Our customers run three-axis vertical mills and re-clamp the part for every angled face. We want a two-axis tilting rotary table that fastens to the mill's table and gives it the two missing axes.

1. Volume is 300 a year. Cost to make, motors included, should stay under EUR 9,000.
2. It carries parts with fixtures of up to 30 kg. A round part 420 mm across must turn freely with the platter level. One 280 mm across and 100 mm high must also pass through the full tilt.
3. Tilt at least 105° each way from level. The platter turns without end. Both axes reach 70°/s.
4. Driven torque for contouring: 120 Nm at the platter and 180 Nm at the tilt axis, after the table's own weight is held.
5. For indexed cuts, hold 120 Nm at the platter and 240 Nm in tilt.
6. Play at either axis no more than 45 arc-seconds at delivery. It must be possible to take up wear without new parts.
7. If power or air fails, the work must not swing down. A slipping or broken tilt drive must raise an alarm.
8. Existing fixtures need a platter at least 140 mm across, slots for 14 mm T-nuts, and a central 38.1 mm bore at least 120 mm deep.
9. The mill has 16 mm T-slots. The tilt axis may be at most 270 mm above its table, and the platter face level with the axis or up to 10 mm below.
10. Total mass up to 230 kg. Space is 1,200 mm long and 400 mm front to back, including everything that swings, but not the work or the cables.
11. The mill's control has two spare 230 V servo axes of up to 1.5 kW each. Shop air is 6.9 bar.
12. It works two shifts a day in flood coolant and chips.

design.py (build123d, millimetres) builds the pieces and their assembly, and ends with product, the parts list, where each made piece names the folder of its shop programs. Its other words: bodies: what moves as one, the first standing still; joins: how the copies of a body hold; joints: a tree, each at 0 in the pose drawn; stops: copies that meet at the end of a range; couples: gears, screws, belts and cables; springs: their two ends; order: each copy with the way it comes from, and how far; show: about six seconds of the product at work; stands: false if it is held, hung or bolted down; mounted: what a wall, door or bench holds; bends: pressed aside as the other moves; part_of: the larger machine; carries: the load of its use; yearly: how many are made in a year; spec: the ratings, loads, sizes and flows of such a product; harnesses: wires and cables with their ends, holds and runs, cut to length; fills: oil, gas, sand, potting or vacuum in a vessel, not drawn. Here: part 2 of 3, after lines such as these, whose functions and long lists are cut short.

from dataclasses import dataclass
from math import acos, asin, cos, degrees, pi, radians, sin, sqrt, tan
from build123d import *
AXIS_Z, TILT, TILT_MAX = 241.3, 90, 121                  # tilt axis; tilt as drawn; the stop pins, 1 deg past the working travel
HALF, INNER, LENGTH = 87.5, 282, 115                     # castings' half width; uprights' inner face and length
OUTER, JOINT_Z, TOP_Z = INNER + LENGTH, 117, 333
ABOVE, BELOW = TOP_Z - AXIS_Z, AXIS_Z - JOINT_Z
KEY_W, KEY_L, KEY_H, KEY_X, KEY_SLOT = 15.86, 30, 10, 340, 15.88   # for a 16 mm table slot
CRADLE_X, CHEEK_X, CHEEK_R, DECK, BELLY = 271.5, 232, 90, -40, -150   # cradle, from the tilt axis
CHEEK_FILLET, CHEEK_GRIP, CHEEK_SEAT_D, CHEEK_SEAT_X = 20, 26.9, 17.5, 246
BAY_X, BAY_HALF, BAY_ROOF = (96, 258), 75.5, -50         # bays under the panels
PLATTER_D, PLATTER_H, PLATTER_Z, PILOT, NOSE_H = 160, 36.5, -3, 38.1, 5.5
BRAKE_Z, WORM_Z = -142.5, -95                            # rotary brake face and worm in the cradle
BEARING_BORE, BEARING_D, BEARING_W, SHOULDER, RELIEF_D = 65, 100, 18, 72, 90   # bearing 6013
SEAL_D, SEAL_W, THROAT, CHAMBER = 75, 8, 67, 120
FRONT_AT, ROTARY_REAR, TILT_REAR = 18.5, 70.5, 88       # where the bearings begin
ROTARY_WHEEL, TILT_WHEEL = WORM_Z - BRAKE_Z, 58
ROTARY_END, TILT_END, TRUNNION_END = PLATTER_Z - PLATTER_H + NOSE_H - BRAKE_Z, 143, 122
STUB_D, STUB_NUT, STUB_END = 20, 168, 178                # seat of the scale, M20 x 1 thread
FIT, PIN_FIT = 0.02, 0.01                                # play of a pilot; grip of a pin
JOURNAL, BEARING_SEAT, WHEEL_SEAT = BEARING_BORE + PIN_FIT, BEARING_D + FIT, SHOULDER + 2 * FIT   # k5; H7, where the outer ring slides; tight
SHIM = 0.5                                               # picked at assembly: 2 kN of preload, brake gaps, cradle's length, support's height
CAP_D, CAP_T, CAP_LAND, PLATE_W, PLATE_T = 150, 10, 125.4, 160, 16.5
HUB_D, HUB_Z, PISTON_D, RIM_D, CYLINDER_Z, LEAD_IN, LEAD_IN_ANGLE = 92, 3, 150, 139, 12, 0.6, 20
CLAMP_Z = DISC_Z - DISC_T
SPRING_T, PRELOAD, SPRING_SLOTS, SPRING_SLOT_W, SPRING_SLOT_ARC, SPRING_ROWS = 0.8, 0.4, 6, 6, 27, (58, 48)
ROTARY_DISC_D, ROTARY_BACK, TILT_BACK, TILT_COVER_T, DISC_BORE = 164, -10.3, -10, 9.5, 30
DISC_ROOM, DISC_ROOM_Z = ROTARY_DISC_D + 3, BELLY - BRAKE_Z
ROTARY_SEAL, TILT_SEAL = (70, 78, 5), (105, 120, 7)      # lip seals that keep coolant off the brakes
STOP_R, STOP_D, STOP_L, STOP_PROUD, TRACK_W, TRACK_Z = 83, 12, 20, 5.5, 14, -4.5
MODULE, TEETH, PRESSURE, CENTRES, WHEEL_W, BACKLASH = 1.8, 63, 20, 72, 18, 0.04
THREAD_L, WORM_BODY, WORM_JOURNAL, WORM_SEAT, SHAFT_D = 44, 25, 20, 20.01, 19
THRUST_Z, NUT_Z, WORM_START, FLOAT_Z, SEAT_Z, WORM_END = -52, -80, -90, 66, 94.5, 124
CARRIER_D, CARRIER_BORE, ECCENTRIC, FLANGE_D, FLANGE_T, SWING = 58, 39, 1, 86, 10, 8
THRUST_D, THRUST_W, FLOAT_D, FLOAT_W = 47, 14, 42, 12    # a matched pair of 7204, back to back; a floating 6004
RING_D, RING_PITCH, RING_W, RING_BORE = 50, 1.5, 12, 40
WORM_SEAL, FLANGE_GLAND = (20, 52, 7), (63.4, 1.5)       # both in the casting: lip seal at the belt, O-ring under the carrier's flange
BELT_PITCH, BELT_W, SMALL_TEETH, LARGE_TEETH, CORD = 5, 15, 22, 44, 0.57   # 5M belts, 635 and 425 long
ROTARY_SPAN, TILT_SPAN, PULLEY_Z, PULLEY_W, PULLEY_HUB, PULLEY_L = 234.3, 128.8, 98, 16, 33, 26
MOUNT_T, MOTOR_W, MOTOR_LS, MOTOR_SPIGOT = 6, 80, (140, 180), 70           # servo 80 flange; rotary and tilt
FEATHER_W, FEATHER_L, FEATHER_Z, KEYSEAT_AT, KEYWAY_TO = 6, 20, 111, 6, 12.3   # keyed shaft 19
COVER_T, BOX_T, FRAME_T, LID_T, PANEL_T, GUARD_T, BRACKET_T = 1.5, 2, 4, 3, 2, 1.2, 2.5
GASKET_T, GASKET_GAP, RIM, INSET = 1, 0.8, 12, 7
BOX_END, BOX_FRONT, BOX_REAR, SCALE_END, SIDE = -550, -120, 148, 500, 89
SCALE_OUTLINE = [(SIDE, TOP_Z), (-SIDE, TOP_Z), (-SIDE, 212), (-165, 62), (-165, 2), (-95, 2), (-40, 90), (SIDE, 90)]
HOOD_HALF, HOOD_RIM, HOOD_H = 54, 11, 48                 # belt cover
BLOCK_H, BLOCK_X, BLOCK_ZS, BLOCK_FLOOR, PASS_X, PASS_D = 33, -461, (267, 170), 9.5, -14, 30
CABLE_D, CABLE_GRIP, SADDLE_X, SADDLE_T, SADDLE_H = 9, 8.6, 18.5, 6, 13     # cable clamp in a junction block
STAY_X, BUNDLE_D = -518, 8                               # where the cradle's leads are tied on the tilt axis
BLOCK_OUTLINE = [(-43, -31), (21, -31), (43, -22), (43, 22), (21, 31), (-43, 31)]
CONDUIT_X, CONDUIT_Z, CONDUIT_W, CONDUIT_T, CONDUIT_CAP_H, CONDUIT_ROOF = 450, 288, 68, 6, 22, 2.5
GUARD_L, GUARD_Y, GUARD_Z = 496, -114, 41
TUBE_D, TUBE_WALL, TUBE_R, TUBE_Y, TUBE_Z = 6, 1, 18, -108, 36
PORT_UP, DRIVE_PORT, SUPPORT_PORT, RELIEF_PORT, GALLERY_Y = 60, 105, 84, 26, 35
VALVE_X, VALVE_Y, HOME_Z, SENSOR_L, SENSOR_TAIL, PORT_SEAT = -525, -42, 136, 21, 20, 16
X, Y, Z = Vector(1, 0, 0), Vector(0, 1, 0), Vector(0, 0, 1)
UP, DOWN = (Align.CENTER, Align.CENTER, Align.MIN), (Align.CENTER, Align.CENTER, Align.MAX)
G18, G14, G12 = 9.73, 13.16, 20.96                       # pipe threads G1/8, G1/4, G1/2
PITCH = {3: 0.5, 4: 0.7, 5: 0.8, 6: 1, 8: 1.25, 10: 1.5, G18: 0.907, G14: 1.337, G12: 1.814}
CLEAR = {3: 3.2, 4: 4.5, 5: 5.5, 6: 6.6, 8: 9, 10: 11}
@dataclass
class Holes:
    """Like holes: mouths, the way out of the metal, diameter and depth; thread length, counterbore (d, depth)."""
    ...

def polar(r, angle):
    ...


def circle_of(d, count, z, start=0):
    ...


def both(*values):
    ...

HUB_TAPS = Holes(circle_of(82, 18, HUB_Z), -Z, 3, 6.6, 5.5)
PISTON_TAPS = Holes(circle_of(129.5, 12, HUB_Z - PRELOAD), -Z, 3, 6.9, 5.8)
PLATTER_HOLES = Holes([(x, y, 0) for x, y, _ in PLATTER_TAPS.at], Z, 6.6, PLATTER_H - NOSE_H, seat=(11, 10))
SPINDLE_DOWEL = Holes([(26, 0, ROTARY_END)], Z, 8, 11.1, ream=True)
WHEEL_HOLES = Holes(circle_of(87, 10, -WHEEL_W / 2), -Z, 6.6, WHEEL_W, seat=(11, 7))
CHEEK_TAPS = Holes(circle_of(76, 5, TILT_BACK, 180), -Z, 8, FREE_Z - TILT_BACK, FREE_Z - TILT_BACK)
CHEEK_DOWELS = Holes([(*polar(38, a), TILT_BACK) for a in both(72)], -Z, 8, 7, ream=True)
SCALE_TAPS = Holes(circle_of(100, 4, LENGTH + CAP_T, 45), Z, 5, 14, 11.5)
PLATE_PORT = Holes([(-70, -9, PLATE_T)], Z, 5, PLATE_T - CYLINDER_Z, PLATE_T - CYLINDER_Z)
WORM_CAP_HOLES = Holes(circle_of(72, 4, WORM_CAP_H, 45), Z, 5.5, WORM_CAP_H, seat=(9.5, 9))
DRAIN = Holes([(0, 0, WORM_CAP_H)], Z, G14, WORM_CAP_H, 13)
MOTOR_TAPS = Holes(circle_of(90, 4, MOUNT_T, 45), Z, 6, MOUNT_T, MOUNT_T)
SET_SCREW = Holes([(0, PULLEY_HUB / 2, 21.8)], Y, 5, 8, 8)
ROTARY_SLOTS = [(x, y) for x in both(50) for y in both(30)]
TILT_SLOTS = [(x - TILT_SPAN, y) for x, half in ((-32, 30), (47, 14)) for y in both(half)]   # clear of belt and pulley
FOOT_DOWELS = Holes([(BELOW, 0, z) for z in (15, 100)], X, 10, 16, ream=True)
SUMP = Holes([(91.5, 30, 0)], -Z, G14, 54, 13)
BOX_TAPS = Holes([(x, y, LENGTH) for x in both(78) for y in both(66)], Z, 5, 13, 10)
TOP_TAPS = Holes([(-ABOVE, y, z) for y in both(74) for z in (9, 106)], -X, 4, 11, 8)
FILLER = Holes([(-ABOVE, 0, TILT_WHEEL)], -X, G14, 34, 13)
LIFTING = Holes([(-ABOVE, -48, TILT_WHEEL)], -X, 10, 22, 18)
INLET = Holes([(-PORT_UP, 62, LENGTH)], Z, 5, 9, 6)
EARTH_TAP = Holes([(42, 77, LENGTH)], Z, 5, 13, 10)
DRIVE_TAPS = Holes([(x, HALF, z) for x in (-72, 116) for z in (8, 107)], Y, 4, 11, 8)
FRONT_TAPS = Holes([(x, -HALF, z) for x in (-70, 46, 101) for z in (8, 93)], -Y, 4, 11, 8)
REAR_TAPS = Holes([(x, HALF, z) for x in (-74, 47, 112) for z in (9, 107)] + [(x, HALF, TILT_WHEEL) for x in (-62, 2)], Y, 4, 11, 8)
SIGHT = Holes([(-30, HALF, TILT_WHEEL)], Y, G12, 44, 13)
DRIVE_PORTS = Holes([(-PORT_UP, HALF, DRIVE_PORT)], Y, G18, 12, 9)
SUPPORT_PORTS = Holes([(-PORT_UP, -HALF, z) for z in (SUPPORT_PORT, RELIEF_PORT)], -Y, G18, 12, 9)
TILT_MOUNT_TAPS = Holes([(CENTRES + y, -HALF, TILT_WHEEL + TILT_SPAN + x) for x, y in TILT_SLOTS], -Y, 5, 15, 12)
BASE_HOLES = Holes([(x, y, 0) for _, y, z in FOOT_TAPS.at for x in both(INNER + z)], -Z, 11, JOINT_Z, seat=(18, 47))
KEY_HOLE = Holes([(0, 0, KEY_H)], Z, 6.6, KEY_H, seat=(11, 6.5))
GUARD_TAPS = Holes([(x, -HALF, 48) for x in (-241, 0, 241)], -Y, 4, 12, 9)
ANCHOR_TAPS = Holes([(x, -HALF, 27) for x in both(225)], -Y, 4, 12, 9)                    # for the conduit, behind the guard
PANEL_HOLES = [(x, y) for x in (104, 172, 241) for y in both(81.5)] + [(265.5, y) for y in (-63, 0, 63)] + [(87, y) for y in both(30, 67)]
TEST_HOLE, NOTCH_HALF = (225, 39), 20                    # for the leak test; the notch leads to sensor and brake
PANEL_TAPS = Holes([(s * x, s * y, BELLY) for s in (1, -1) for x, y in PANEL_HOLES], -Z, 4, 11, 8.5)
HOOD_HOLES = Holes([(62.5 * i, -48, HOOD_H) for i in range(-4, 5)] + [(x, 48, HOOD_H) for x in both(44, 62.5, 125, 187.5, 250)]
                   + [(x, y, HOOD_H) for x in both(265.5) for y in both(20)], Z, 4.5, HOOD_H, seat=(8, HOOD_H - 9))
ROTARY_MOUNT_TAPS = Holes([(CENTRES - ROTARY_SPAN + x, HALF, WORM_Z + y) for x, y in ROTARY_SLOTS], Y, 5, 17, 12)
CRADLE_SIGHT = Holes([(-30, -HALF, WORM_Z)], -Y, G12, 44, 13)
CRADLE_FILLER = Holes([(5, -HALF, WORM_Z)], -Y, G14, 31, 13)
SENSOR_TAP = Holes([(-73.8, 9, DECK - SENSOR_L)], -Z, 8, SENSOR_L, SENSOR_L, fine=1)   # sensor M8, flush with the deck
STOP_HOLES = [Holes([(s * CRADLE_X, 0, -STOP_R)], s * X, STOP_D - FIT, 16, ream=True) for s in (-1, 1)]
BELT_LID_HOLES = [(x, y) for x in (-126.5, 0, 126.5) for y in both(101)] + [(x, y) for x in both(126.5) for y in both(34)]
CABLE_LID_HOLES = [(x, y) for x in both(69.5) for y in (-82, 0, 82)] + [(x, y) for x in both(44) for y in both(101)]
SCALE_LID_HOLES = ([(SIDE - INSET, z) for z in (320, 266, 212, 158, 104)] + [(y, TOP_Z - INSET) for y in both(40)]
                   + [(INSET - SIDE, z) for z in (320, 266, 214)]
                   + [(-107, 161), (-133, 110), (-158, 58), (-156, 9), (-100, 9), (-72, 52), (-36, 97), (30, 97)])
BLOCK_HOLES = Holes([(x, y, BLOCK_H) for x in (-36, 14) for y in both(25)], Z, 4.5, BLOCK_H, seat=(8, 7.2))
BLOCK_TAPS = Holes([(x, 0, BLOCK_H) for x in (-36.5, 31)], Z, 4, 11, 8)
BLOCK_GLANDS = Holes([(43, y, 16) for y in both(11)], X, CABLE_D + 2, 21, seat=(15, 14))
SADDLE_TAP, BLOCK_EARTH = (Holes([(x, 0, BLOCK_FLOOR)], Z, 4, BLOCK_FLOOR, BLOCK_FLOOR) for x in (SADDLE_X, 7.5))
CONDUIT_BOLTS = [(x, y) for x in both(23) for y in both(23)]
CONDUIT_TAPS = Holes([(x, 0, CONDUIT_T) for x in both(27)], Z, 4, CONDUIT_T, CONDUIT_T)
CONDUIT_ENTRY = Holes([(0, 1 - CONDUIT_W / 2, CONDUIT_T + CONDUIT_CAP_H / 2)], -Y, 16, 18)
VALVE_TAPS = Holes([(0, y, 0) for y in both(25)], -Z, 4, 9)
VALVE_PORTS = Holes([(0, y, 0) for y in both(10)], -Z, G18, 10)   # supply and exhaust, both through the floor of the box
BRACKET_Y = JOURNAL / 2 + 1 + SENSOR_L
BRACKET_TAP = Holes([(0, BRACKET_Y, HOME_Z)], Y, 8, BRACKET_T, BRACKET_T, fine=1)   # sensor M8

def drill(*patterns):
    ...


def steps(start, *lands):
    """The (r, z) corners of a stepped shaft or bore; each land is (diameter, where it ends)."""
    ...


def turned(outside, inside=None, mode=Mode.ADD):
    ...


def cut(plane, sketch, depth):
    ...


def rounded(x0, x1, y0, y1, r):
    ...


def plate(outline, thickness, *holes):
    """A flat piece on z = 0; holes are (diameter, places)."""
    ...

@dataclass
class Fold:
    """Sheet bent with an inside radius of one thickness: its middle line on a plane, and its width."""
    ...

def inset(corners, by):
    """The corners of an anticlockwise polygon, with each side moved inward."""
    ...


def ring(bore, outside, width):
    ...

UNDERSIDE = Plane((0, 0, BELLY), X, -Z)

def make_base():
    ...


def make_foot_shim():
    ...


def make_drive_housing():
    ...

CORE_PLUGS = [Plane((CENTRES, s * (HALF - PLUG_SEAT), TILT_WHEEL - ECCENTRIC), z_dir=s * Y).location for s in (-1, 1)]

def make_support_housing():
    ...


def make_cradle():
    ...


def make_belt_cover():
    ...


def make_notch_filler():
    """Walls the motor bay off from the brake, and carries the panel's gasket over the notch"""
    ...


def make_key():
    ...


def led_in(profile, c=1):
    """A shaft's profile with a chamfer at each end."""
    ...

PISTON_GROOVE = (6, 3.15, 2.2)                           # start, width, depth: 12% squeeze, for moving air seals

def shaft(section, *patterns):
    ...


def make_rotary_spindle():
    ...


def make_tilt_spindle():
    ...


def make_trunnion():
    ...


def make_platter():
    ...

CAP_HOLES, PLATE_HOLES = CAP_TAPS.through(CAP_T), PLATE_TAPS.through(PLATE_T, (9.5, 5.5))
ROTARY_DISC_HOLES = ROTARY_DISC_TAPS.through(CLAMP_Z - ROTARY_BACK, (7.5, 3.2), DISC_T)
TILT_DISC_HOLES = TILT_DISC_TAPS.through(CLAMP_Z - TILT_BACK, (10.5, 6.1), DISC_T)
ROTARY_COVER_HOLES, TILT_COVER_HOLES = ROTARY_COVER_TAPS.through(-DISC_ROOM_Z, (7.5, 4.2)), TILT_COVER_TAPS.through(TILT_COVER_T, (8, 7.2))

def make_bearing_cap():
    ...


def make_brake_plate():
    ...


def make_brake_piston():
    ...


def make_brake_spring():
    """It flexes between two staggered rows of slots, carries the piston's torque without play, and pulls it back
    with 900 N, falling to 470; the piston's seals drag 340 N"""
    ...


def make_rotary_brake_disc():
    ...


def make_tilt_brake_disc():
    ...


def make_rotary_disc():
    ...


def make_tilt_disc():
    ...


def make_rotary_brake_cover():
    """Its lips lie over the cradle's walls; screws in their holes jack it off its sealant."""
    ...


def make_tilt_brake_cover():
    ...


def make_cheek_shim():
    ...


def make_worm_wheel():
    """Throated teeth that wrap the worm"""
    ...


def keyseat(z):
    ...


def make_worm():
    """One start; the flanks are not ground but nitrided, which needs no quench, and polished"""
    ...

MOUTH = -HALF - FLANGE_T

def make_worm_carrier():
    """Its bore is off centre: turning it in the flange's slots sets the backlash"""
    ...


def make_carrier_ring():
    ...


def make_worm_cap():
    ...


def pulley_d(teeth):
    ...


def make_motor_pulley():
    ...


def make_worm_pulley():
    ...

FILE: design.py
def motor_plate(outline, slots):
    """The slots tension the belt; servo 80 input"""
    with BuildSketch() as s:
        add(outline)
        with Locations(*slots):
            SlotCenterToCenter(4.5, CLEAR[5], mode=Mode.SUBTRACT)
    return plate(s.sketch, MOUNT_T, (MOTOR_SPIGOT, [(0, 0)]), (6, [q[:2] for q in MOTOR_TAPS.at]))


def make_rotary_motor_plate():
    return motor_plate(rounded(*both(62, MOTOR_W / 2), 3), ROTARY_SLOTS)


def make_tilt_motor_plate():
    fork = rounded(-TILT_SPAN - 60, 21 - TILT_SPAN, -19, 19, 17)
    return motor_plate(rounded(-TILT_SPAN - 43, 44, *both(MOTOR_W / 2), 3) - fork, TILT_SLOTS)


# ---------------------------------------------------------------- covers and enclosures
def frame_of(outline):
    with BuildSketch() as s:
        add(outline)
        offset(amount=-RIM, kind=Kind.INTERSECTION, mode=Mode.SUBTRACT)
    return s.sketch


def panel_outline():
    with BuildSketch() as s:
        add(rounded(PLATE_W / 2 + 0.5, CRADLE_X, -HALF, HALF, 2))
        Circle(DISC_ROOM / 2, mode=Mode.SUBTRACT)
    return s.sketch


def make_cradle_panel():
    return plate(panel_outline(), PANEL_T, (CLEAR[4], PANEL_HOLES), (4, [TEST_HOLE]))


def make_panel_gasket():
    return plate(panel_outline() - rounded(*BAY_X, -BAY_HALF, BAY_HALF, 10), GASKET_T, (CLEAR[4], PANEL_HOLES))


def make_cover_gasket():
    return plate(frame_of(rounded(*both(CRADLE_X, HOOD_HALF), 3)), GASKET_T, (CLEAR[4], [q[:2] for q in HOOD_HOLES.at]))


def side_cover(taps, *openings):
    """Drawn with x outward along the axis and y down."""
    holes = [(d, [(z, x) for x, _, z in at]) for d, at in [(CLEAR[4], taps.at), *openings]]
    return plate(rounded(0, LENGTH - 0.5, -ABOVE, BELOW, 1), COVER_T, *holes)


def make_drive_cover():
    return side_cover(DRIVE_TAPS, (27, SIGHT.at), (PORT_SEAT, DRIVE_PORTS.at), (FLANGE_D + 2, [(CENTRES, 0, TILT_WHEEL - ECCENTRIC)]))


def make_front_cover():
    return side_cover(FRONT_TAPS, (PORT_SEAT, SUPPORT_PORTS.at))


def make_rear_cover():
    return side_cover(REAR_TAPS, (27, SIGHT.at))


def make_top_cover():
    holes = [(d, [(z, y) for _, y, z in h.at]) for d, h in ((CLEAR[4], TOP_TAPS), (15, FILLER), (13, LIFTING))]
    return plate(rounded(0, LENGTH - 0.5, -SIDE, SIDE, 2), COVER_T, *holes)


BOX_WIDE, BOX_HALF, MID = BOX_REAR - BOX_FRONT - 2 * FRAME_T, (TOP_Z - JOINT_Z) / 2, BOX_T / 2
BOX_PLANE, SCALE_PLANE = Plane.XZ.offset(FRAME_T - BOX_REAR), Plane.YZ.offset(OUTER + BOX_T)
BOX_HOOD = Fold(BOX_PLANE, [(-INNER - 1, TOP_Z - MID), (BOX_END + MID, TOP_Z - MID), (BOX_END + MID, JOINT_Z + BOX_T)], BOX_T, BOX_WIDE)
BOX_TRAY = Fold(BOX_PLANE, [(BOX_END, JOINT_Z + MID), (-INNER - 1 - MID, JOINT_Z + MID), (-INNER - 1 - MID, TOP_Z - BOX_T)], BOX_T, BOX_WIDE)
SKIN, SCALE_WIDE = inset(SCALE_OUTLINE, MID), SCALE_END - OUTER - BOX_T - FRAME_T
SCALE_FRONT = Fold(SCALE_PLANE, [SKIN[0] + X * MID, *SKIN[1:4], SKIN[4] - Y * MID], BOX_T, SCALE_WIDE)
SCALE_BACK = Fold(SCALE_PLANE, [SKIN[4] + X * MID, *SKIN[5:], SKIN[0] - Y * MID], BOX_T, SCALE_WIDE)
GUARD = Fold(Plane.YZ.offset(-GUARD_L / 2), [(-HALF - GUARD_T / 2, 54), (-HALF - GUARD_T / 2, GUARD_Z), (GUARD_Y, GUARD_Z), (GUARD_Y, 19)], GUARD_T, GUARD_L)
BRACKET_FOOT, BRACKET_LEG = LENGTH + CAP_T + BRACKET_T / 2, BRACKET_Y - BRACKET_T / 2
BRACKET = Fold(Plane.YZ.offset(-43), [(27, BRACKET_FOOT), (BRACKET_LEG, BRACKET_FOOT), (BRACKET_LEG, HOME_Z + 10)], BRACKET_T, 86)
BELT_LID, CABLE_LID = (rounded(*both((edge - BOX_END) / 2, BOX_HALF), 2) for edge in (-INNER - 1, -OUTER))
CONDUIT_SIDE = Plane((CONDUIT_X, -SIDE, CONDUIT_Z), X, -Y)
ON_LID = [Pos(BLOCK_X - (BOX_END - OUTER) / 2, z - JOINT_Z - BOX_HALF) * Rot(0, 0, -45) for z in BLOCK_ZS]


def round_housing(fold):
    with BuildPart() as p:
        add(fold.solid())
        with Locations((-OUTER, HALF + 0.5, 0)):
            Box(200, 400, 400, align=(Align.MIN, Align.MAX, Align.MIN), mode=Mode.SUBTRACT)
    return p.part


def make_motor_box_hood():
    return round_housing(BOX_HOOD)


def make_motor_box_tray():
    with BuildPart() as p:
        add(round_housing(BOX_TRAY))
        for d, places in ((CLEAR[4], VALVE_TAPS.at), (PORT_SEAT, VALVE_PORTS.at), (3, [(0, 60, 0)])):   # the last is a drain
            drill(Holes([Vector(VALVE_X, VALVE_Y, JOINT_Z) + q for q in places], -Z, d, BOX_T))
    return p.part


def make_cable_stay():
    with BuildSketch() as s:
        Rectangle(STAY_X + 8 - BOX_END - BOX_T, 16, align=(Align.MIN, Align.CENTER))
        with Locations(*[(STAY_X - BOX_END - BOX_T, y) for y in both(8)]):
            Circle(3.5, mode=Mode.SUBTRACT)
    return plate(s.sketch, LID_T)


def box_wall(outline, *more):
    """The wall that is screwed to an upright, round its bearing cap"""
    return plate(outline, BOX_T, (CAP_D + 4, [(0, AXIS_Z)]), (CLEAR[5], [(y, AXIS_Z - x) for x, y, _ in BOX_TAPS.at]), *more)


def make_motor_box_wall():
    outline = rounded(BOX_FRONT + FRAME_T, HALF - 0.5, JOINT_Z + BOX_T, TOP_Z - BOX_T, 0.5)
    return box_wall(outline, *[(d, [(-y, AXIS_Z - x) for x, y, _ in h.at]) for d, h in ((13, INLET), (CLEAR[5], EARTH_TAP))])


def make_belt_frame():
    return plate(frame_of(BELT_LID), FRAME_T, (4, BELT_LID_HOLES))


def make_belt_gasket():
    return plate(frame_of(BELT_LID), GASKET_T, (CLEAR[4], BELT_LID_HOLES))


def make_belt_lid():
    return plate(BELT_LID, PANEL_T, (CLEAR[4], BELT_LID_HOLES))


def make_cable_frame():
    return plate(frame_of(CABLE_LID), FRAME_T, (4, CABLE_LID_HOLES))


def make_cable_gasket():
    return plate(frame_of(CABLE_LID), GASKET_T, (CLEAR[4], CABLE_LID_HOLES))


def make_cable_lid():
    return plate(CABLE_LID, FRAME_T, (CLEAR[4], CABLE_LID_HOLES), (PASS_D, [at * Pos(PASS_X, 0) for at in ON_LID]),
                 (4, [at * Pos(x, y) for at in ON_LID for x, y, _ in BLOCK_HOLES.at]))


def scale_outline():
    with BuildSketch() as s:
        Polygon(*SCALE_OUTLINE, align=None)
        fillet(s.vertices(), BOX_T)
    return s.sketch


def make_scale_box_front():
    with BuildPart() as p:
        add(SCALE_FRONT.solid())
        with BuildSketch(CONDUIT_SIDE):
            with Locations(*CONDUIT_BOLTS):
                Circle(CLEAR[6] / 2)
            with Locations((0, 12)):
                Circle(11)
        extrude(amount=-BOX_T, mode=Mode.SUBTRACT)
    return p.part


def make_scale_box_back():
    return SCALE_BACK.solid()


def make_scale_box_wall():
    return box_wall(scale_outline())


def make_scale_frame():
    return plate(frame_of(scale_outline()), FRAME_T, (4, SCALE_LID_HOLES))


def make_scale_gasket():
    return plate(frame_of(scale_outline()), GASKET_T, (CLEAR[4], SCALE_LID_HOLES))


def make_scale_lid():
    return plate(scale_outline(), LID_T, (CLEAR[4], SCALE_LID_HOLES))


def block_outline():
    with BuildSketch() as s:
        Polygon(*BLOCK_OUTLINE, align=None)
        fillet(s.vertices(), 2)
    return s.sketch


BLOCK_ROOM, BLOCK_PASS, CONDUIT_ROOM = (-30, 24, -18.8, 18.8, 6), (-30, 2, -18.8, 18.8, 6), (-12, 12, -21, 27, 6)
CONDUIT_CAP_HOLES = CONDUIT_TAPS.through(CONDUIT_CAP_H, (8, 7.5))
SADDLE_HOLE = Holes([(0, SADDLE_H, SADDLE_T / 2)], Y, CLEAR[4], SADDLE_H)


def make_junction_block():
    with BuildPart() as p:
        extrude(block_outline(), BLOCK_H)
        cut(Plane.XY.offset(BLOCK_H), rounded(*BLOCK_ROOM), BLOCK_H - BLOCK_FLOOR)
        cut(Plane.XY.offset(BLOCK_FLOOR), rounded(*BLOCK_PASS), BLOCK_FLOOR)
        drill(BLOCK_HOLES, BLOCK_TAPS, BLOCK_GLANDS, SADDLE_TAP, BLOCK_EARTH)
    return p.part


def cable_clamp_outline():
    with BuildSketch() as s:
        add(rounded(-17.3, 17.3, 0, SADDLE_H, 3))
        with Locations(*[(y, SADDLE_H / 2) for _, y, _ in BLOCK_GLANDS.at]):
            Circle(CABLE_GRIP / 2, mode=Mode.SUBTRACT)
        with Locations((0, SADDLE_H / 2)):
            Rectangle(2 * CABLE_D, 1.2, mode=Mode.SUBTRACT)
    return s.sketch


def make_cable_clamp():
    """Its screw draws the slit shut: it takes the pull of both cables, and earths their screens, folded back over the jackets"""
    with BuildPart() as p:
        extrude(cable_clamp_outline(), SADDLE_T)
        drill(SADDLE_HOLE)
    return p.part


def make_junction_gasket():
    return plate(block_outline() - rounded(*BLOCK_ROOM), GASKET_T, (4, [q[:2] for q in BLOCK_HOLES.at]), (CLEAR[4], [q[:2] for q in BLOCK_TAPS.at]))


def make_junction_lid():
    return plate(block_outline(), LID_T, (7.5, [q[:2] for q in BLOCK_HOLES.at]), (CLEAR[4], [q[:2] for q in BLOCK_TAPS.at]))


def make_conduit_plate():
    return plate(rounded(*both(CONDUIT_W / 2, CONDUIT_W / 2), 5), CONDUIT_T, (CLEAR[6], CONDUIT_BOLTS), (22, [(0, 12)]),
                 (4, [q[:2] for q in CONDUIT_TAPS.at]))


def conduit_cap_outline():
    with BuildSketch() as s:
        Rectangle(CONDUIT_W - 2, CONDUIT_W - 2)
        with GridLocations(CONDUIT_W, CONDUIT_W, 2, 2):
            RectangleRounded(37, 37, 7.5, mode=Mode.SUBTRACT)
        fillet([v for v in s.vertices() if max(abs(v.X), abs(v.Y)) > CONDUIT_W / 2 - 2], 2)
    return s.sketch


def make_conduit_cap():
    with BuildPart() as p:
        extrude(Pos(0, 0, CONDUIT_T) * conduit_cap_outline(), CONDUIT_CAP_H)
        extrude(Pos(0, 0, CONDUIT_T) * rounded(*CONDUIT_ROOM), CONDUIT_CAP_H - CONDUIT_ROOF, mode=Mode.SUBTRACT)
        drill(CONDUIT_CAP_HOLES, CONDUIT_ENTRY)
    return p.part


def make_guard():
    with BuildPart() as p:
        add(GUARD.solid())
        drill(GUARD_TAPS.through(GUARD_T))
    return p.part


def make_sensor_bracket():
    with BuildPart() as p:
        add(BRACKET.solid())
        Hole(JOURNAL / 2 + 2, 2 * TILT_END)
        with Locations(*[(x, BRACKET_Y, HOME_Z) for x in both(34)]):
            Box(36, 22, 40, mode=Mode.SUBTRACT)
        drill(SCALE_TAPS.through(BRACKET_T), BRACKET_TAP)
    return p.part


PORT_Z = AXIS_Z + PORT_UP
TUBE_PATH = [(-INNER - DRIVE_PORT, PORT_Z - 12), (-INNER - DRIVE_PORT, 148), (-254, TUBE_Z), (254, TUBE_Z),
             (INNER + SUPPORT_PORT, 138), (INNER + SUPPORT_PORT, PORT_Z - 48)]


def make_air_tube():
    with BuildPart() as p:
        with BuildLine(Plane.XZ) as path:
            FilletPolyline(TUBE_PATH, radius=TUBE_R)
        with BuildSketch(Plane((TUBE_PATH[0][0], 0, TUBE_PATH[0][1]))):
            Circle(TUBE_D / 2)
            Circle(TUBE_D / 2 - TUBE_WALL, mode=Mode.SUBTRACT)
        sweep(path=path.wire())
    return p.part


# ---------------------------------------------------------------- bought parts
def hexagon(flats, z, height, mode=Mode.ADD, plane=Plane.XY):
    corners = circle_of(flats / cos(pi / 6), 6, z)
    extrude(plane * Face(Wire.make_polygon(corners)), height, dir=plane.z_dir, mode=mode)


def cap_screw(d, length):
    head, key = {4: (7, 3), 5: (8.5, 4), 6: (10, 5), 8: (13, 6), 10: (16, 8)}[d]
    with BuildPart() as p:
        turned(led_in(steps(-length, (d, 0), (head, d)), d / 10))
        hexagon(key, d / 2, d, Mode.SUBTRACT)
    return p.part


def button_screw(d, length):
    with BuildPart() as p:
        with BuildSketch(Plane.XZ):
            with BuildLine():
                Polyline((0.4 * d, 0.55 * d), (0, 0.55 * d), (0, -length), *steps(-length, (d, 0), (1.9 * d, 0.08 * d)))
                RadiusArc((0.4 * d, 0.55 * d), (0.95 * d, 0.08 * d), 1.1 * d)
            make_face()
        revolve()
        hexagon({3: 2, 4: 2.5}[d], 0.2 * d, d, Mode.SUBTRACT)
    return p.part


def grub(d, length, key):
    with BuildPart() as p:
        turned(led_in(steps(-length, (d, 0)), 0.5))
        hexagon(key, -length / 2, length, Mode.SUBTRACT)
    return p.part


def dowel(d, length):
    with BuildPart() as p:
        turned(led_in(steps(0, (d, length)), d / 10))
    return p.part


def make_cheek_washer():
    with BuildPart() as p:
        turned(steps(-4, (17, 0)), steps(-4, (8.4, 0)))
        with Locations((0, 0, 7.85)):
            Sphere(12, mode=Mode.INTERSECT)
    return p.part


def make_cheek_dowel():
    return shaft([led_in(steps(0, (8, 45)), 0.6)], Holes([(0, 0, 45)], Z, 5, 12, 8))


def o_ring(bore, cord):
    return Torus((bore + cord) / 2, cord / 2)


def lip_seal(bore, outside, width):
    with BuildPart() as p:
        turned(led_in(steps(0, (outside, width)), 0.5), [(bore / 2 + 1, 0), (bore / 2 - 0.2, width / 2), (bore / 2 + 1, width)])
    return p.part


def bearing(bore, outside, width):
    """Inner ring with its raceway, and outer ring with the row of balls as a ridge"""
    def split(play):
        land = bore + 0.32 * (outside - bore) + 2 * play
        return steps(0, (land, 0.4 * width + play), (land - 2, 0.6 * width - play), (land, width))

    with BuildPart() as inner:
        turned(split(0), [(bore / 2 + 0.6, 0), (bore / 2, 0.6), (bore / 2, width - 0.6), (bore / 2 + 0.6, width)])
    with BuildPart() as outer:
        turned(led_in(steps(0, (outside, width)), 0.6), split(FIT))
    return inner.part, outer.part


def make_nut():
    with BuildPart() as p:
        hexagon(10, 0, 5.2)
        Hole(3)
    return p.part


def make_lock_nut():
    with BuildPart() as p:                                       # GUK 20 x 1
        turned(steps(0, (32, 6), (27, 9.6)), steps(0, (WORM_JOURNAL, 9.6)))
        with PolarLocations(16, 4):
            Box(4, 4, 12, mode=Mode.SUBTRACT)
    return p.part


def make_feather_key():
    with BuildPart() as p:
        extrude(keyseat(0), FEATHER_W)
    return p.part


def servo(length):
    with BuildPart() as p:
        with BuildSketch() as s:
            Rectangle(MOTOR_W, MOTOR_W)
            chamfer(s.vertices(), 4)
        extrude(amount=30 - length)
        with Locations(*[(x, y, -10) for x in both(36) for y in both(36)]):
            Box(21, 21, length, align=DOWN, mode=Mode.SUBTRACT)
        Box(50, 66, length, align=DOWN)                          # encoder housing with both sockets
        Cylinder((MOTOR_SPIGOT - FIT) / 2, 3, align=UP)
        turned(steps(-40, (SHAFT_D + 0.06, 3)), mode=Mode.SUBTRACT)
        drill(Holes([(x, y, 0) for x, y, _ in MOTOR_TAPS.at], Z, CLEAR[6], 10))
    return p.part


def make_servo_shaft():
    with BuildPart() as p:
        turned(led_in(steps(-40, (SHAFT_D, 37)), 0.5))
        extrude(keyseat(23), FEATHER_W, mode=Mode.SUBTRACT)
    return p.part


def belt(span):
    """The belt's back; its teeth are left off"""
    large, small = pulley_d(LARGE_TEETH) / 2, pulley_d(SMALL_TEETH) / 2
    angle = degrees(acos((large - small) / span))
    with BuildPart() as p:
        with BuildSketch():
            for grow, mode in ((2 * CORD, Mode.ADD), (0, Mode.SUBTRACT)):
                (x0, y0), (x1, y1) = polar(large + grow, angle), polar(small + grow, angle)
                with BuildLine():
                    ThreePointArc((x0, y0), (-large - grow, 0), (x0, -y0))
                    Line((x0, -y0), (span + x1, -y1))
                    ThreePointArc((span + x1, -y1), (span + small + grow, 0), (span + x1, y1))
                    Line((span + x1, y1), (x0, y0))
                make_face(mode=mode)
        extrude(amount=BELT_W)
    return p.part


def make_scale():
    with BuildPart() as p:
        extrude(rounded(*both(42, 42), 6), 6)
        Cylinder(41, 40, align=UP)
        Hole(18.03)
        with Locations(*[q[:2] for q in SCALE_TAPS.at]):
            Hole(CLEAR[5] / 2)
    return p.part


def make_home_sensor():
    with BuildPart() as p:
        turned(steps(-SENSOR_L, (8, SENSOR_TAIL)))
        hexagon(13, 0, 4)
    return p.part


def make_core_plug():
    with BuildPart() as p:                                       # drawn as driven in; it is sold 0.25 over its seat
        turned([(CARRIER_D / 2 - 1, 0), *steps(1, (CARRIER_D + 0.08, 10))])
        turned(steps(1.6, (CARRIER_D - 3.2, 10)), mode=Mode.SUBTRACT)
    return p.part


def make_test_plug():
    return shaft([[(1.5, -PANEL_T - 2), (2.5, -PANEL_T), *steps(-PANEL_T, (4.3, 0), (6, 0.8))]])


def make_tie_mount():
    with BuildPart() as p:
        Box(19, 19, 1.2, align=UP)
        Box(9, 4, 4.2, align=UP)
        with Locations((0, 0, 1.2)):
            Box(5, 4, 1.8, align=UP, mode=Mode.SUBTRACT)
    return p.part


def make_conduit_anchor():
    with BuildPart() as p:
        Box(22, 10, 5, align=UP)
        with Locations(*[(x, 0, 1.5) for x in both(7.3)]):
            Box(5, 10, 1.8, align=UP, mode=Mode.SUBTRACT)
        drill(Holes([(0, 0, 5)], Z, CLEAR[4], 5, seat=(8, 3)))
    return p.part


def make_sight_glass():
    with BuildPart() as p:
        turned(steps(-9, (G12, 0), (26, 3)))
        hexagon(17, 1.5, 2, Mode.SUBTRACT)
    return p.part


REACH = -TUBE_Y - HALF


def banjo(body, nuts, bore):
    """An upright air fitting with a swivelling G1/8 stud along +y: its body, hexagons (flats, z, height) and bore; one solid"""
    with BuildPart() as p:
        turned(body)
        for nut in nuts:
            hexagon(*nut)
        with Locations(Rot(-90, 0, 0)):
            Cylinder(5.5, REACH, align=UP)
            Cylinder(G18 / 2, REACH + 7, align=UP)
        with Locations(Plane.XZ.offset(-REACH)):
            Cylinder(7, 3, align=UP)
        hexagon(12, 3 - REACH, 5, plane=Plane.XZ)
        with Locations(Rot(-90, 0, 0)):
            Cylinder(1.9, REACH + 7, align=UP, mode=Mode.SUBTRACT)
        turned(bore, mode=Mode.SUBTRACT)
    return p.part


def make_tube_elbow():
    return banjo(steps(-24, (10, 6)), [(13, -7, 14), (14, -24, 12)], steps(-24, (TUBE_D, -12), (4, 3)))


def make_exhaust_valve():
    body = steps(-60, (11, -28)) + [(10, -28), (10.5, -12), (14, -5), (14, 18), (12, 21), (6, 21), (6, 32), (9, 32), (9, 46), (7, 50), (3, 52)]
    return banjo(body, [(14, -60, 11), (12, -47, 7), (14, -37, 7), (14, 23, 6), (18.5, 33, 11)], steps(-60, (TUBE_D, -48), (4, 3)))


def make_relief_valve():
    return banjo([(3.5, -58), (4.5, -48), (4.5, 6)], [(13, -7, 16), (12, -16, 7), (13, -41, 23), (11, -47, 4)], steps(-10, (4, 3)))


def make_push_in():
    with BuildPart() as p:
        turned(steps(-4, (5, 0), (7.8, 15)))
        hexagon(8, 0, 4)
        with Locations(Plane((0, 0, 10), z_dir=-X)):
            Cylinder(3.5, 16, align=UP)
            Cylinder(1.2, 16, align=UP, mode=Mode.SUBTRACT)
        turned(steps(-4, (2.6, 12)), mode=Mode.SUBTRACT)
    return p.part


def make_air_inlet():
    with BuildPart() as p:
        turned(steps(-7, (G18, 0), (12, 28), (10, 42)))
        hexagon(15, 6, 16)
        Hole(2.5)
    return p.part


def make_silencer():
    with BuildPart() as p:
        turned(steps(-6, (G18, 0), (11, 7)))
        hexagon(13, 0, 5)
        turned(steps(-6, (6, 5)), mode=Mode.SUBTRACT)
    return p.part


def make_valve_block():
    with BuildPart() as p:
        Box(24, 60, 16, align=UP)
        with Locations(*[(0, y) for y in both(12)]):
            Box(24, 20, 36, align=UP)
        drill(VALVE_TAPS, VALVE_PORTS)
    return p.part


# ---------------------------------------------------------------- places
SOLE = Pos(0, 0, KEY_H / 2)                              # the keys stand out below the base
CRADLE = SOLE * Pos(0, 0, AXIS_Z) * Rot(-TILT, 0, 0)
ROTARY = CRADLE * Pos(0, 0, BRAKE_Z)
DRIVE, SUPPORT = (SOLE * Plane((s * INNER, 0, AXIS_Z), -Z, s * X).location for s in (-1, 1))
STATIONS, UPRIGHTS = (ROTARY, DRIVE, SUPPORT), (DRIVE, SUPPORT)
DISCS = DRIVE * Rot(0, 0, TILT), SUPPORT * Rot(0, 0, -TILT)
WHEELS = ROTARY * Pos(0, 0, ROTARY_WHEEL), DRIVE * Pos(0, 0, TILT_WHEEL)
WORMS = WHEELS[0] * Pos(CENTRES, 0) * Rot(-90, 0, 0), WHEELS[1] * Pos(CENTRES, 0) * Rot(90, 0, 0)
CARRIERS = [at * Pos(0, -ECCENTRIC) for at in WORMS]
WORM_CAPS = [at * Pos(0, 0, MOUTH) * Rot(180, 0, 0) for at in CARRIERS]
BELTS = WORMS[0] * Rot(0, 0, 180), WORMS[1] * Rot(0, 0, 90)
MOUNTS = BELTS[0] * Pos(ROTARY_SPAN, 0, HALF), BELTS[1] * Pos(TILT_SPAN, 0, HALF)
MOTORS = MOUNTS[0], MOUNTS[1] * Rot(0, 0, 90)
SMALL_PULLEYS = [at * Pos(0, 0, PULLEY_Z - HALF) for at in MOTORS]
LARGE_PULLEYS = [at * Pos(0, 0, PULLEY_Z) for at in WORMS]
REARS = ROTARY_REAR, TILT_REAR, TILT_REAR
BEARINGS = [at * Pos(0, 0, z) for at, rear in zip(STATIONS, REARS) for z in (FRONT_AT, rear)]
SHIMS = [at * Pos(0, 0, z) for at, rear in zip(STATIONS, REARS) for z in (FRONT_AT - SHIM, rear + BEARING_W)][:-1]   # the trunnion floats outward
SEALS = [at * Pos(0, 0, z) for at, rear in zip(STATIONS, REARS) for z in (FRONT_AT - 1 - SEAL_W, rear + BEARING_W + 1)]
THRUSTS = [at * Pos(0, 0, z) for at in WORMS for z in (NUT_Z + THRUST_W, NUT_Z)]
PANELS = [CRADLE * UNDERSIDE.location * Rot(0, 0, a) for a in (0, 180)]
HOOD = CRADLE * Plane((0, HALF, WORM_Z), X, Y).location
BELT_SIDE = SOLE * Plane(((BOX_END - INNER - 1) / 2, BOX_REAR, JOINT_Z + BOX_HALF), X, Y).location
CABLE_SIDE = SOLE * Plane(((BOX_END - OUTER) / 2, BOX_FRONT, JOINT_Z + BOX_HALF), X, -Y).location
SCALE_SIDE = SOLE * Plane.YZ.offset(SCALE_END).location
BLOCKS = [CABLE_SIDE * Pos(0, 0, GASKET_GAP + FRAME_T) * at for at in ON_LID]
ELBOWS = ROTARY * Pos(PLATE_PORT.at[0]), DRIVE * Pos(INLET.at[0]) * Rot(0, 0, -70)
KEYS = [Pos(x, 0, KEY_H) * Rot(180, 0, 0) for x in both(KEY_X)]
TIE_MOUNTS = [at * Rot(180, 0, 0) for at in (MOTORS[0] * Pos(0, 0, -MOTOR_LS[0]), SOLE * Pos(-485, -45, TOP_Z - BOX_T))]
CONDUIT, VALVES = SOLE * CONDUIT_SIDE.location, SOLE * Pos(VALVE_X, VALVE_Y, JOINT_Z + BOX_T)
ON_GASKET, SQUEEZED, IN_FRAME = Pos(0, 0, GASKET_GAP), Pos(0, 0, (GASKET_GAP - GASKET_T) / 2), Pos(0, 0, -FRAME_T)


def seated(frames, holes, lift=0):
    """Where the screws of a hole pattern stand, on each of the frames."""
    return [at * place for at in frames for place in holes.places(lift - (holes.seat[1] if holes.seat else 0))]


if __name__ == "__main__":
    inner, outer = bearing(BEARING_BORE, BEARING_D, BEARING_W)
    thrust_inner, thrust_outer = bearing(WORM_JOURNAL, THRUST_D, THRUST_W)
    float_inner, float_outer = bearing(WORM_JOURNAL, FLOAT_D, FLOAT_W)
    short_button, long_button, m5 = button_screw(4, 8), button_screw(4, 10), cap_screw(5, 10)
    clamps = seated([CRADLE], ROTARY_MOUNT_TAPS, MOUNT_T) + seated([DRIVE], TILT_MOUNT_TAPS, MOUNT_T)
    groove = PISTON_GROOVE[0] + PISTON_GROOVE[1] / 2

    def copies(piece, places, z=0):
        return [at * Pos(0, 0, z) * piece for at in places]

    assembly = Compound(children=[
        SOLE * make_base(),  # Base-1
        *copies(make_key(), KEYS),  # Key
        *copies(cap_screw(6, 16), seated(KEYS, KEY_HOLE)),  # Key screw
        DRIVE * make_drive_housing(),  # Drive housing-1
        SUPPORT * make_support_housing(),  # Support housing-1
        *copies(make_core_plug(), [SUPPORT * at for at in CORE_PLUGS]),  # Core plug
        *copies(dowel(10, 30), seated([DRIVE], FOOT_DOWELS, -15)),  # Base dowel
        SOLE * Pos(INNER, 0, JOINT_Z - SHIM) * make_foot_shim(),  # Foot shim-1
        *copies(cap_screw(10, 90), seated([SOLE], BASE_HOLES)),  # Base screw
        CRADLE * make_cradle(),  # Cradle-1
        CRADLE * Pos(0, 0, PLATTER_Z) * make_platter(),  # Platter-1
        *copies(cap_screw(6, 30), seated([CRADLE * Pos(0, 0, PLATTER_Z)], PLATTER_HOLES)),  # Platter screw
        seated([ROTARY], SPINDLE_DOWEL, -11)[0] * dowel(8, 16),  # Platter dowel-1
        ROTARY * make_rotary_spindle(),  # Rotary spindle-1
        DRIVE * make_tilt_spindle(),  # Tilt spindle-1
        SUPPORT * make_trunnion(),  # Trunnion-1
        *copies(inner, BEARINGS),  # Spindle bearing inner
        *copies(outer, BEARINGS),  # Spindle bearing outer
        *copies(ring(80, BEARING_D - 0.3, SHIM), SHIMS),  # Bearing shim
        *copies(lip_seal(BEARING_BORE, SEAL_D, SEAL_W), SEALS),  # Spindle seal
        *copies(make_bearing_cap(), UPRIGHTS),  # Bearing cap
        *copies(cap_screw(6, 20), seated(UPRIGHTS, CAP_HOLES)),  # Bearing cap screw
        ROTARY * make_brake_plate(),  # Brake plate-1
        *copies(cap_screw(5, 20), seated([ROTARY], PLATE_HOLES)),  # Brake plate screw
        *copies(o_ring(CHAMBER, 2), [ROTARY * Pos(0, 0, PLATE_T + 0.75)] + [at * Pos(0, 0, LENGTH - 0.75) for at in UPRIGHTS]),  # Chamber O-ring
        *copies(make_brake_piston(), STATIONS),  # Brake piston
        *copies(o_ring(145, 2.5), STATIONS, groove),  # Outer O-ring
        *copies(o_ring(HUB_D, 2.5), STATIONS, groove),  # Inner O-ring
        *copies(make_brake_spring(), STATIONS, HUB_Z - SPRING_T),  # Brake spring
        *copies(button_screw(3, 5), seated(STATIONS, HUB_TAPS, SPRING_T)),  # Hub screw
        *copies(button_screw(3, 5), seated(STATIONS, PISTON_TAPS, SPRING_T - PRELOAD)),  # Piston screw
        ROTARY * Pos(0, 0, CLAMP_Z) * make_rotary_brake_disc(),  # Rotary brake disc-1
        *copies(make_tilt_brake_disc(), DISCS, CLAMP_Z),  # Tilt brake disc
        ROTARY * make_rotary_brake_cover(),  # Rotary brake cover-1
        *copies(cap_screw(4, 12), seated([ROTARY], ROTARY_COVER_HOLES)),  # Rotary cover screw
        ROTARY * Pos(0, 0, DISC_ROOM_Z) * lip_seal(*ROTARY_SEAL),  # Rotary brake seal-1
        *copies(make_tilt_brake_cover(), UPRIGHTS),  # Tilt brake cover
        *copies(long_button, seated(UPRIGHTS, TILT_COVER_HOLES)),  # Tilt cover screw
        *copies(lip_seal(*TILT_SEAL), UPRIGHTS, -TILT_COVER_T),  # Tilt brake seal
        ROTARY * make_rotary_disc(),  # Rotary disc-1

        *copies(cap_screw(4, 16), seated([ROTARY], ROTARY_DISC_HOLES)),  # Rotary disc screw
        *copies(make_tilt_disc(), DISCS),  # Tilt disc
        *copies(cap_screw(6, 12), seated(DISCS, TILT_DISC_HOLES)),  # Tilt disc screw
        *copies(make_cheek_shim(), DISCS, TILT_BACK - SHIM),  # Cheek shim
        *copies(make_cheek_washer(), seated(DISCS, CHEEK_TAPS, CHEEK_GRIP)),  # Cheek washer
        *copies(cap_screw(8, 35), seated(DISCS, CHEEK_TAPS, CHEEK_GRIP)),  # Cheek screw
        *copies(make_cheek_dowel(), seated(DISCS, CHEEK_DOWELS, 0.3 - CHEEK_DOWELS.depth)),  # Cheek dowel
        *copies(dowel(STOP_D, STOP_L), [seated([CRADLE], h)[0] for h in STOP_HOLES], STOP_PROUD - STOP_L),  # Stop pin
        *copies(make_worm_wheel(), WHEELS),  # Worm wheel
        *copies(cap_screw(6, 20), seated(WHEELS, WHEEL_HOLES)),  # Wheel screw
        *copies(make_worm(), WORMS),  # Worm
        *copies(thrust_inner, THRUSTS),  # Thrust bearing inner
        *copies(thrust_outer, THRUSTS),  # Thrust bearing outer
        *copies(float_inner, WORMS, FLOAT_Z),  # Worm bearing inner
        *copies(float_outer, WORMS, FLOAT_Z),  # Worm bearing outer
        *copies(lip_seal(*WORM_SEAL), WORMS, HALF - WORM_SEAL[2]),  # Worm seal
        *copies(make_lock_nut(), [at * Pos(0, 0, NUT_Z) * Rot(180, 0, 0) for at in WORMS] + [SUPPORT * Pos(0, 0, STUB_NUT)]),  # Lock nut
        *copies(make_worm_carrier(), CARRIERS),  # Worm carrier
        *copies(make_carrier_ring(), WORMS, NUT_Z - RING_W),  # Carrier ring
        *copies(o_ring(CARRIER_D, 2), CARRIERS, FLANGE_GLAND[1] / 2 - HALF),  # Carrier O-ring
        *copies(o_ring(55, 2), WORMS, MOUTH + 0.75),  # Cap O-ring
        *copies(make_worm_cap(), WORM_CAPS),  # Worm cap
        *copies(cap_screw(5, 30), seated(WORM_CAPS, WORM_CAP_HOLES)),  # Worm cap screw
        *copies(grub(G14, 10, 7), seated(WORM_CAPS, DRAIN) + seated([CRADLE], CRADLE_FILLER) + seated([SUPPORT], SUMP)),  # Oil plug
        *copies(grub(G14, 10, 6), seated(UPRIGHTS, FILLER)),  # Breather plug
        *copies(make_sight_glass(), seated([CRADLE], CRADLE_SIGHT) + seated(UPRIGHTS, SIGHT)),  # Sight glass
        MOTORS[0] * servo(MOTOR_LS[0]),  # Servomotor-1
        MOTORS[0] * make_servo_shaft(),  # Servomotor shaft-1
        MOTORS[1] * servo(MOTOR_LS[1]),  # Tilt servomotor-1
        MOTORS[1] * make_servo_shaft(),  # Tilt servomotor shaft-1
        MOUNTS[0] * make_rotary_motor_plate(),  # Rotary motor plate-1
        MOUNTS[1] * make_tilt_motor_plate(),  # Tilt motor plate-1
        *copies(cap_screw(6, 16), seated([at * Rot(180, 0, 0) for at in MOTORS], MOTOR_TAPS, 10 - MOUNT_T)),  # Motor screw
        *copies(ring(5.3, 10, 1), clamps),  # Mount washer
        *copies(cap_screw(5, 16), clamps, 1),  # Mount screw
        *copies(make_motor_pulley(), SMALL_PULLEYS),  # Motor pulley
        *copies(make_worm_pulley(), LARGE_PULLEYS),  # Worm pulley
        *copies(make_feather_key(), [at * Pos(0, 0, 23) for at in MOTORS] + [at * Pos(0, 0, FEATHER_Z) for at in WORMS]),  # Feather key
        *copies(grub(5, 6, 2.5), seated(SMALL_PULLEYS + LARGE_PULLEYS, SET_SCREW, -1)),  # Set screw
        BELTS[0] * Pos(0, 0, PULLEY_Z + 0.5) * belt(ROTARY_SPAN),  # Rotary belt-1
        BELTS[1] * Pos(0, 0, PULLEY_Z + 0.5) * belt(TILT_SPAN),  # Tilt belt-1
        HOOD * SQUEEZED * make_cover_gasket(),  # Cover gasket-1
        HOOD * ON_GASKET * make_belt_cover(),  # Belt cover-1
        *copies(cap_screw(4, 16), seated([HOOD * ON_GASKET], HOOD_HOLES)),  # Belt cover screw
        CRADLE * make_notch_filler(),  # Notch filler-1
        *copies(make_panel_gasket(), [at * SQUEEZED for at in PANELS]),  # Panel gasket
        *copies(make_cradle_panel(), PANELS, GASKET_GAP),  # Cradle panel
        *copies(long_button, seated([CRADLE], PANEL_TAPS, GASKET_GAP + PANEL_T)),  # Panel screw
        *copies(make_test_plug(), [at * Pos(TEST_HOLE) for at in PANELS], GASKET_GAP + PANEL_T),  # Test plug
        DRIVE * Plane((0, HALF, 0), Z, Y).location * make_drive_cover(),  # Drive cover-1
        SUPPORT * Plane((0, -HALF - COVER_T, 0), Z, Y).location * make_front_cover(),  # Front cover-1
        SUPPORT * Plane((0, HALF, 0), Z, Y).location * make_rear_cover(),  # Rear cover-1
        *copies(make_top_cover(), [at * Plane((-ABOVE, 0, 0), Z, -X).location for at in UPRIGHTS]),  # Top cover
        *copies(short_button, seated([DRIVE], DRIVE_TAPS) + seated([SUPPORT], FRONT_TAPS), COVER_T),  # Front cover screw
        *copies(short_button, seated([SUPPORT], REAR_TAPS, COVER_T)),  # Rear cover screw
        *copies(short_button, seated(UPRIGHTS, TOP_TAPS, COVER_T)),  # Top cover screw
        SOLE * make_motor_box_hood(),  # Motor box hood-1
        SOLE * make_motor_box_tray(),  # Motor box tray-1
        SOLE * Plane((BOX_END + BOX_T, BUNDLE_D / 2 + 0.5, AXIS_Z), X, Y).location * make_cable_stay(),  # Cable stay-1
        SOLE * Plane.YZ.offset(-OUTER - BOX_T).location * make_motor_box_wall(),  # Motor box wall-1
        BELT_SIDE * IN_FRAME * make_belt_frame(),  # Belt frame-1
        BELT_SIDE * SQUEEZED * make_belt_gasket(),  # Belt gasket-1
        BELT_SIDE * ON_GASKET * make_belt_lid(),  # Belt lid-1
        *copies(short_button, [BELT_SIDE * Pos(q) for q in BELT_LID_HOLES], GASKET_GAP + PANEL_T),  # Belt lid screw
        CABLE_SIDE * IN_FRAME * make_cable_frame(),  # Cable frame-1
        CABLE_SIDE * SQUEEZED * make_cable_gasket(),  # Cable gasket-1
        CABLE_SIDE * ON_GASKET * make_cable_lid(),  # Cable lid-1
        *copies(long_button, [CABLE_SIDE * Pos(q) for q in CABLE_LID_HOLES], GASKET_GAP + FRAME_T),  # Cable lid screw
        SOLE * make_scale_box_front(),  # Scale box front-1
        SOLE * make_scale_box_back(),  # Scale box back-1
        SOLE * Plane.YZ.offset(OUTER).location * make_scale_box_wall(),  # Scale box wall-1
        SCALE_SIDE * IN_FRAME * make_scale_frame(),  # Scale frame-1
        SCALE_SIDE * SQUEEZED * make_scale_gasket(),  # Scale gasket-1
        SCALE_SIDE * ON_GASKET * make_scale_lid(),  # Scale lid-1
        *copies(short_button, [SCALE_SIDE * Pos(q) for q in SCALE_LID_HOLES], GASKET_GAP + LID_T),  # Scale lid screw
        *copies(m5, seated(UPRIGHTS, BOX_TAPS, BOX_T)),  # Box screw
        *copies(make_junction_block(), BLOCKS),  # Junction block
        *copies(cap_screw(4, 30), seated(BLOCKS, BLOCK_HOLES)),  # Junction screw
        *copies(make_junction_gasket(), [at * SQUEEZED for at in BLOCKS], BLOCK_H),  # Junction gasket
        *copies(make_junction_lid(), BLOCKS, BLOCK_H + GASKET_GAP),  # Junction lid
        *copies(long_button, seated(BLOCKS, BLOCK_TAPS, GASKET_GAP + LID_T)),  # Junction lid screw
        *copies(ring(CABLE_GRIP, BLOCK_GLANDS.seat[0] + 1.2, BLOCK_GLANDS.seat[1]), seated(BLOCKS, BLOCK_GLANDS)),  # Cable grommet
        *copies(make_cable_clamp(), [at * Plane((SADDLE_X - SADDLE_T / 2, 0, BLOCK_FLOOR), Y, X).location for at in BLOCKS]),  # Cable clamp
        *copies(cap_screw(4, 20), seated(BLOCKS, SADDLE_TAP, SADDLE_H)),  # Cable clamp screw
        *copies(cap_screw(4, 10), seated(BLOCKS, BLOCK_EARTH, 0.8)),  # Block earth screw
        *copies(ring(PASS_D - 4, PASS_D + 0.4, FRAME_T + 2), [at * Pos(PASS_X, 0) for at in BLOCKS], -FRAME_T - 1),  # Lid grommet
        DRIVE * Pos(0, 0, -8) * ring(BUNDLE_D, DISC_BORE + 0.4, 10),  # Spindle grommet-1
        CONDUIT * make_conduit_plate(),  # Conduit plate-1
        CONDUIT * make_conduit_cap(),  # Conduit cap-1
        seated([CONDUIT], CONDUIT_ENTRY, -15)[0] * ring(5.5, CONDUIT_ENTRY.d + 0.8, 7),  # Conduit grommet-1
        *copies(cap_screw(4, 20), seated([CONDUIT], CONDUIT_CAP_HOLES)),  # Conduit cap screw
        *copies(ring(6.4, 12, 1.6), [CONDUIT * Pos(q) for q in CONDUIT_BOLTS], CONDUIT_T),  # Conduit washer
        *copies(cap_screw(6, 16), [CONDUIT * Pos(q) for q in CONDUIT_BOLTS], CONDUIT_T + 1.6),  # Conduit screw
        *copies(make_nut(), [CONDUIT * Pos(q) for q in CONDUIT_BOLTS], -BOX_T - 5.2),  # Conduit nut
        SUPPORT * Pos(0, 0, LENGTH + CAP_T) * make_scale(),  # Rotary scale-1
        SUPPORT * Pos(0, 0, TRUNNION_END) * ring(STUB_D, 36, STUB_NUT - TRUNNION_END),  # Scale rotor-1
        *copies(cap_screw(5, 16), seated([SUPPORT], SCALE_TAPS, 6)),  # Scale screw
        DRIVE * make_sensor_bracket(),  # Sensor bracket-1
        *copies(m5, seated([DRIVE], SCALE_TAPS, BRACKET_T)[:2]),  # Bracket screw
        seated([DRIVE], EARTH_TAP, BOX_T + 0.8)[0] * m5,  # Earth screw-1
        *copies(make_home_sensor(), seated([CRADLE], SENSOR_TAP) + seated([DRIVE], BRACKET_TAP)),  # Home sensor
        *copies(make_tie_mount(), TIE_MOUNTS),  # Tie mount
        VALVES * make_valve_block(),  # Brake valves-1
        *copies(short_button, seated([VALVES], VALVE_TAPS, BOX_T)),  # Valve screw
        seated([VALVES], VALVE_PORTS)[0] * make_air_inlet(),  # Air inlet-1
        seated([VALVES], VALVE_PORTS)[1] * make_silencer(),  # Silencer-1
        *copies(make_push_in(), ELBOWS),  # Hose fitting
        SOLE * Pos(-INNER - DRIVE_PORT, TUBE_Y, PORT_Z) * make_tube_elbow(),  # Tube elbow-1
        SOLE * Pos(INNER + SUPPORT_PORT, TUBE_Y, PORT_Z) * make_exhaust_valve(),  # Exhaust valve-1
        SOLE * Pos(INNER + RELIEF_PORT, TUBE_Y, PORT_Z) * make_relief_valve(),  # Relief valve-1
        SOLE * Pos(0, TUBE_Y) * make_air_tube(),  # Air tube-1
        *copies(make_conduit_anchor(), seated([SOLE], ANCHOR_TAPS)),  # Conduit anchor
        *copies(short_button, seated([SOLE], ANCHOR_TAPS, 2)),  # Anchor screw
        SOLE * make_guard(),  # Guard-1
        *copies(short_button, seated([SOLE], GUARD_TAPS, GUARD_T)),  # Guard screw
    ])


# ---------------------------------------------------------------- product
def each(name, count, batch=1):
    """The names of one batch of copies."""
    return [f"{name}-{count * (batch - 1) + i + 1}" for i in range(count)]


def nth(k, *names):
    return [f"{name}-{k}" for name in names]


def spot(frame, *point):
    return (frame * Pos(*point)).position


def way(frame, direction=Z):
    return spot(frame, direction) - frame.position


def put(names, direction, travel=60, **more):
    return {"put": [names] if isinstance(names, str) else names, "from": direction, "travel": travel, **more}


def group(name, first, *rest):
    return {"group": name, "steps": [{"put": [first] if isinstance(first, str) else first}, *rest]}


def thread(d, start, end, male=True, pitch=0):
    return {"male": male, "d": d, "pitch": pitch or PITCH[d], "from": start, "to": end}
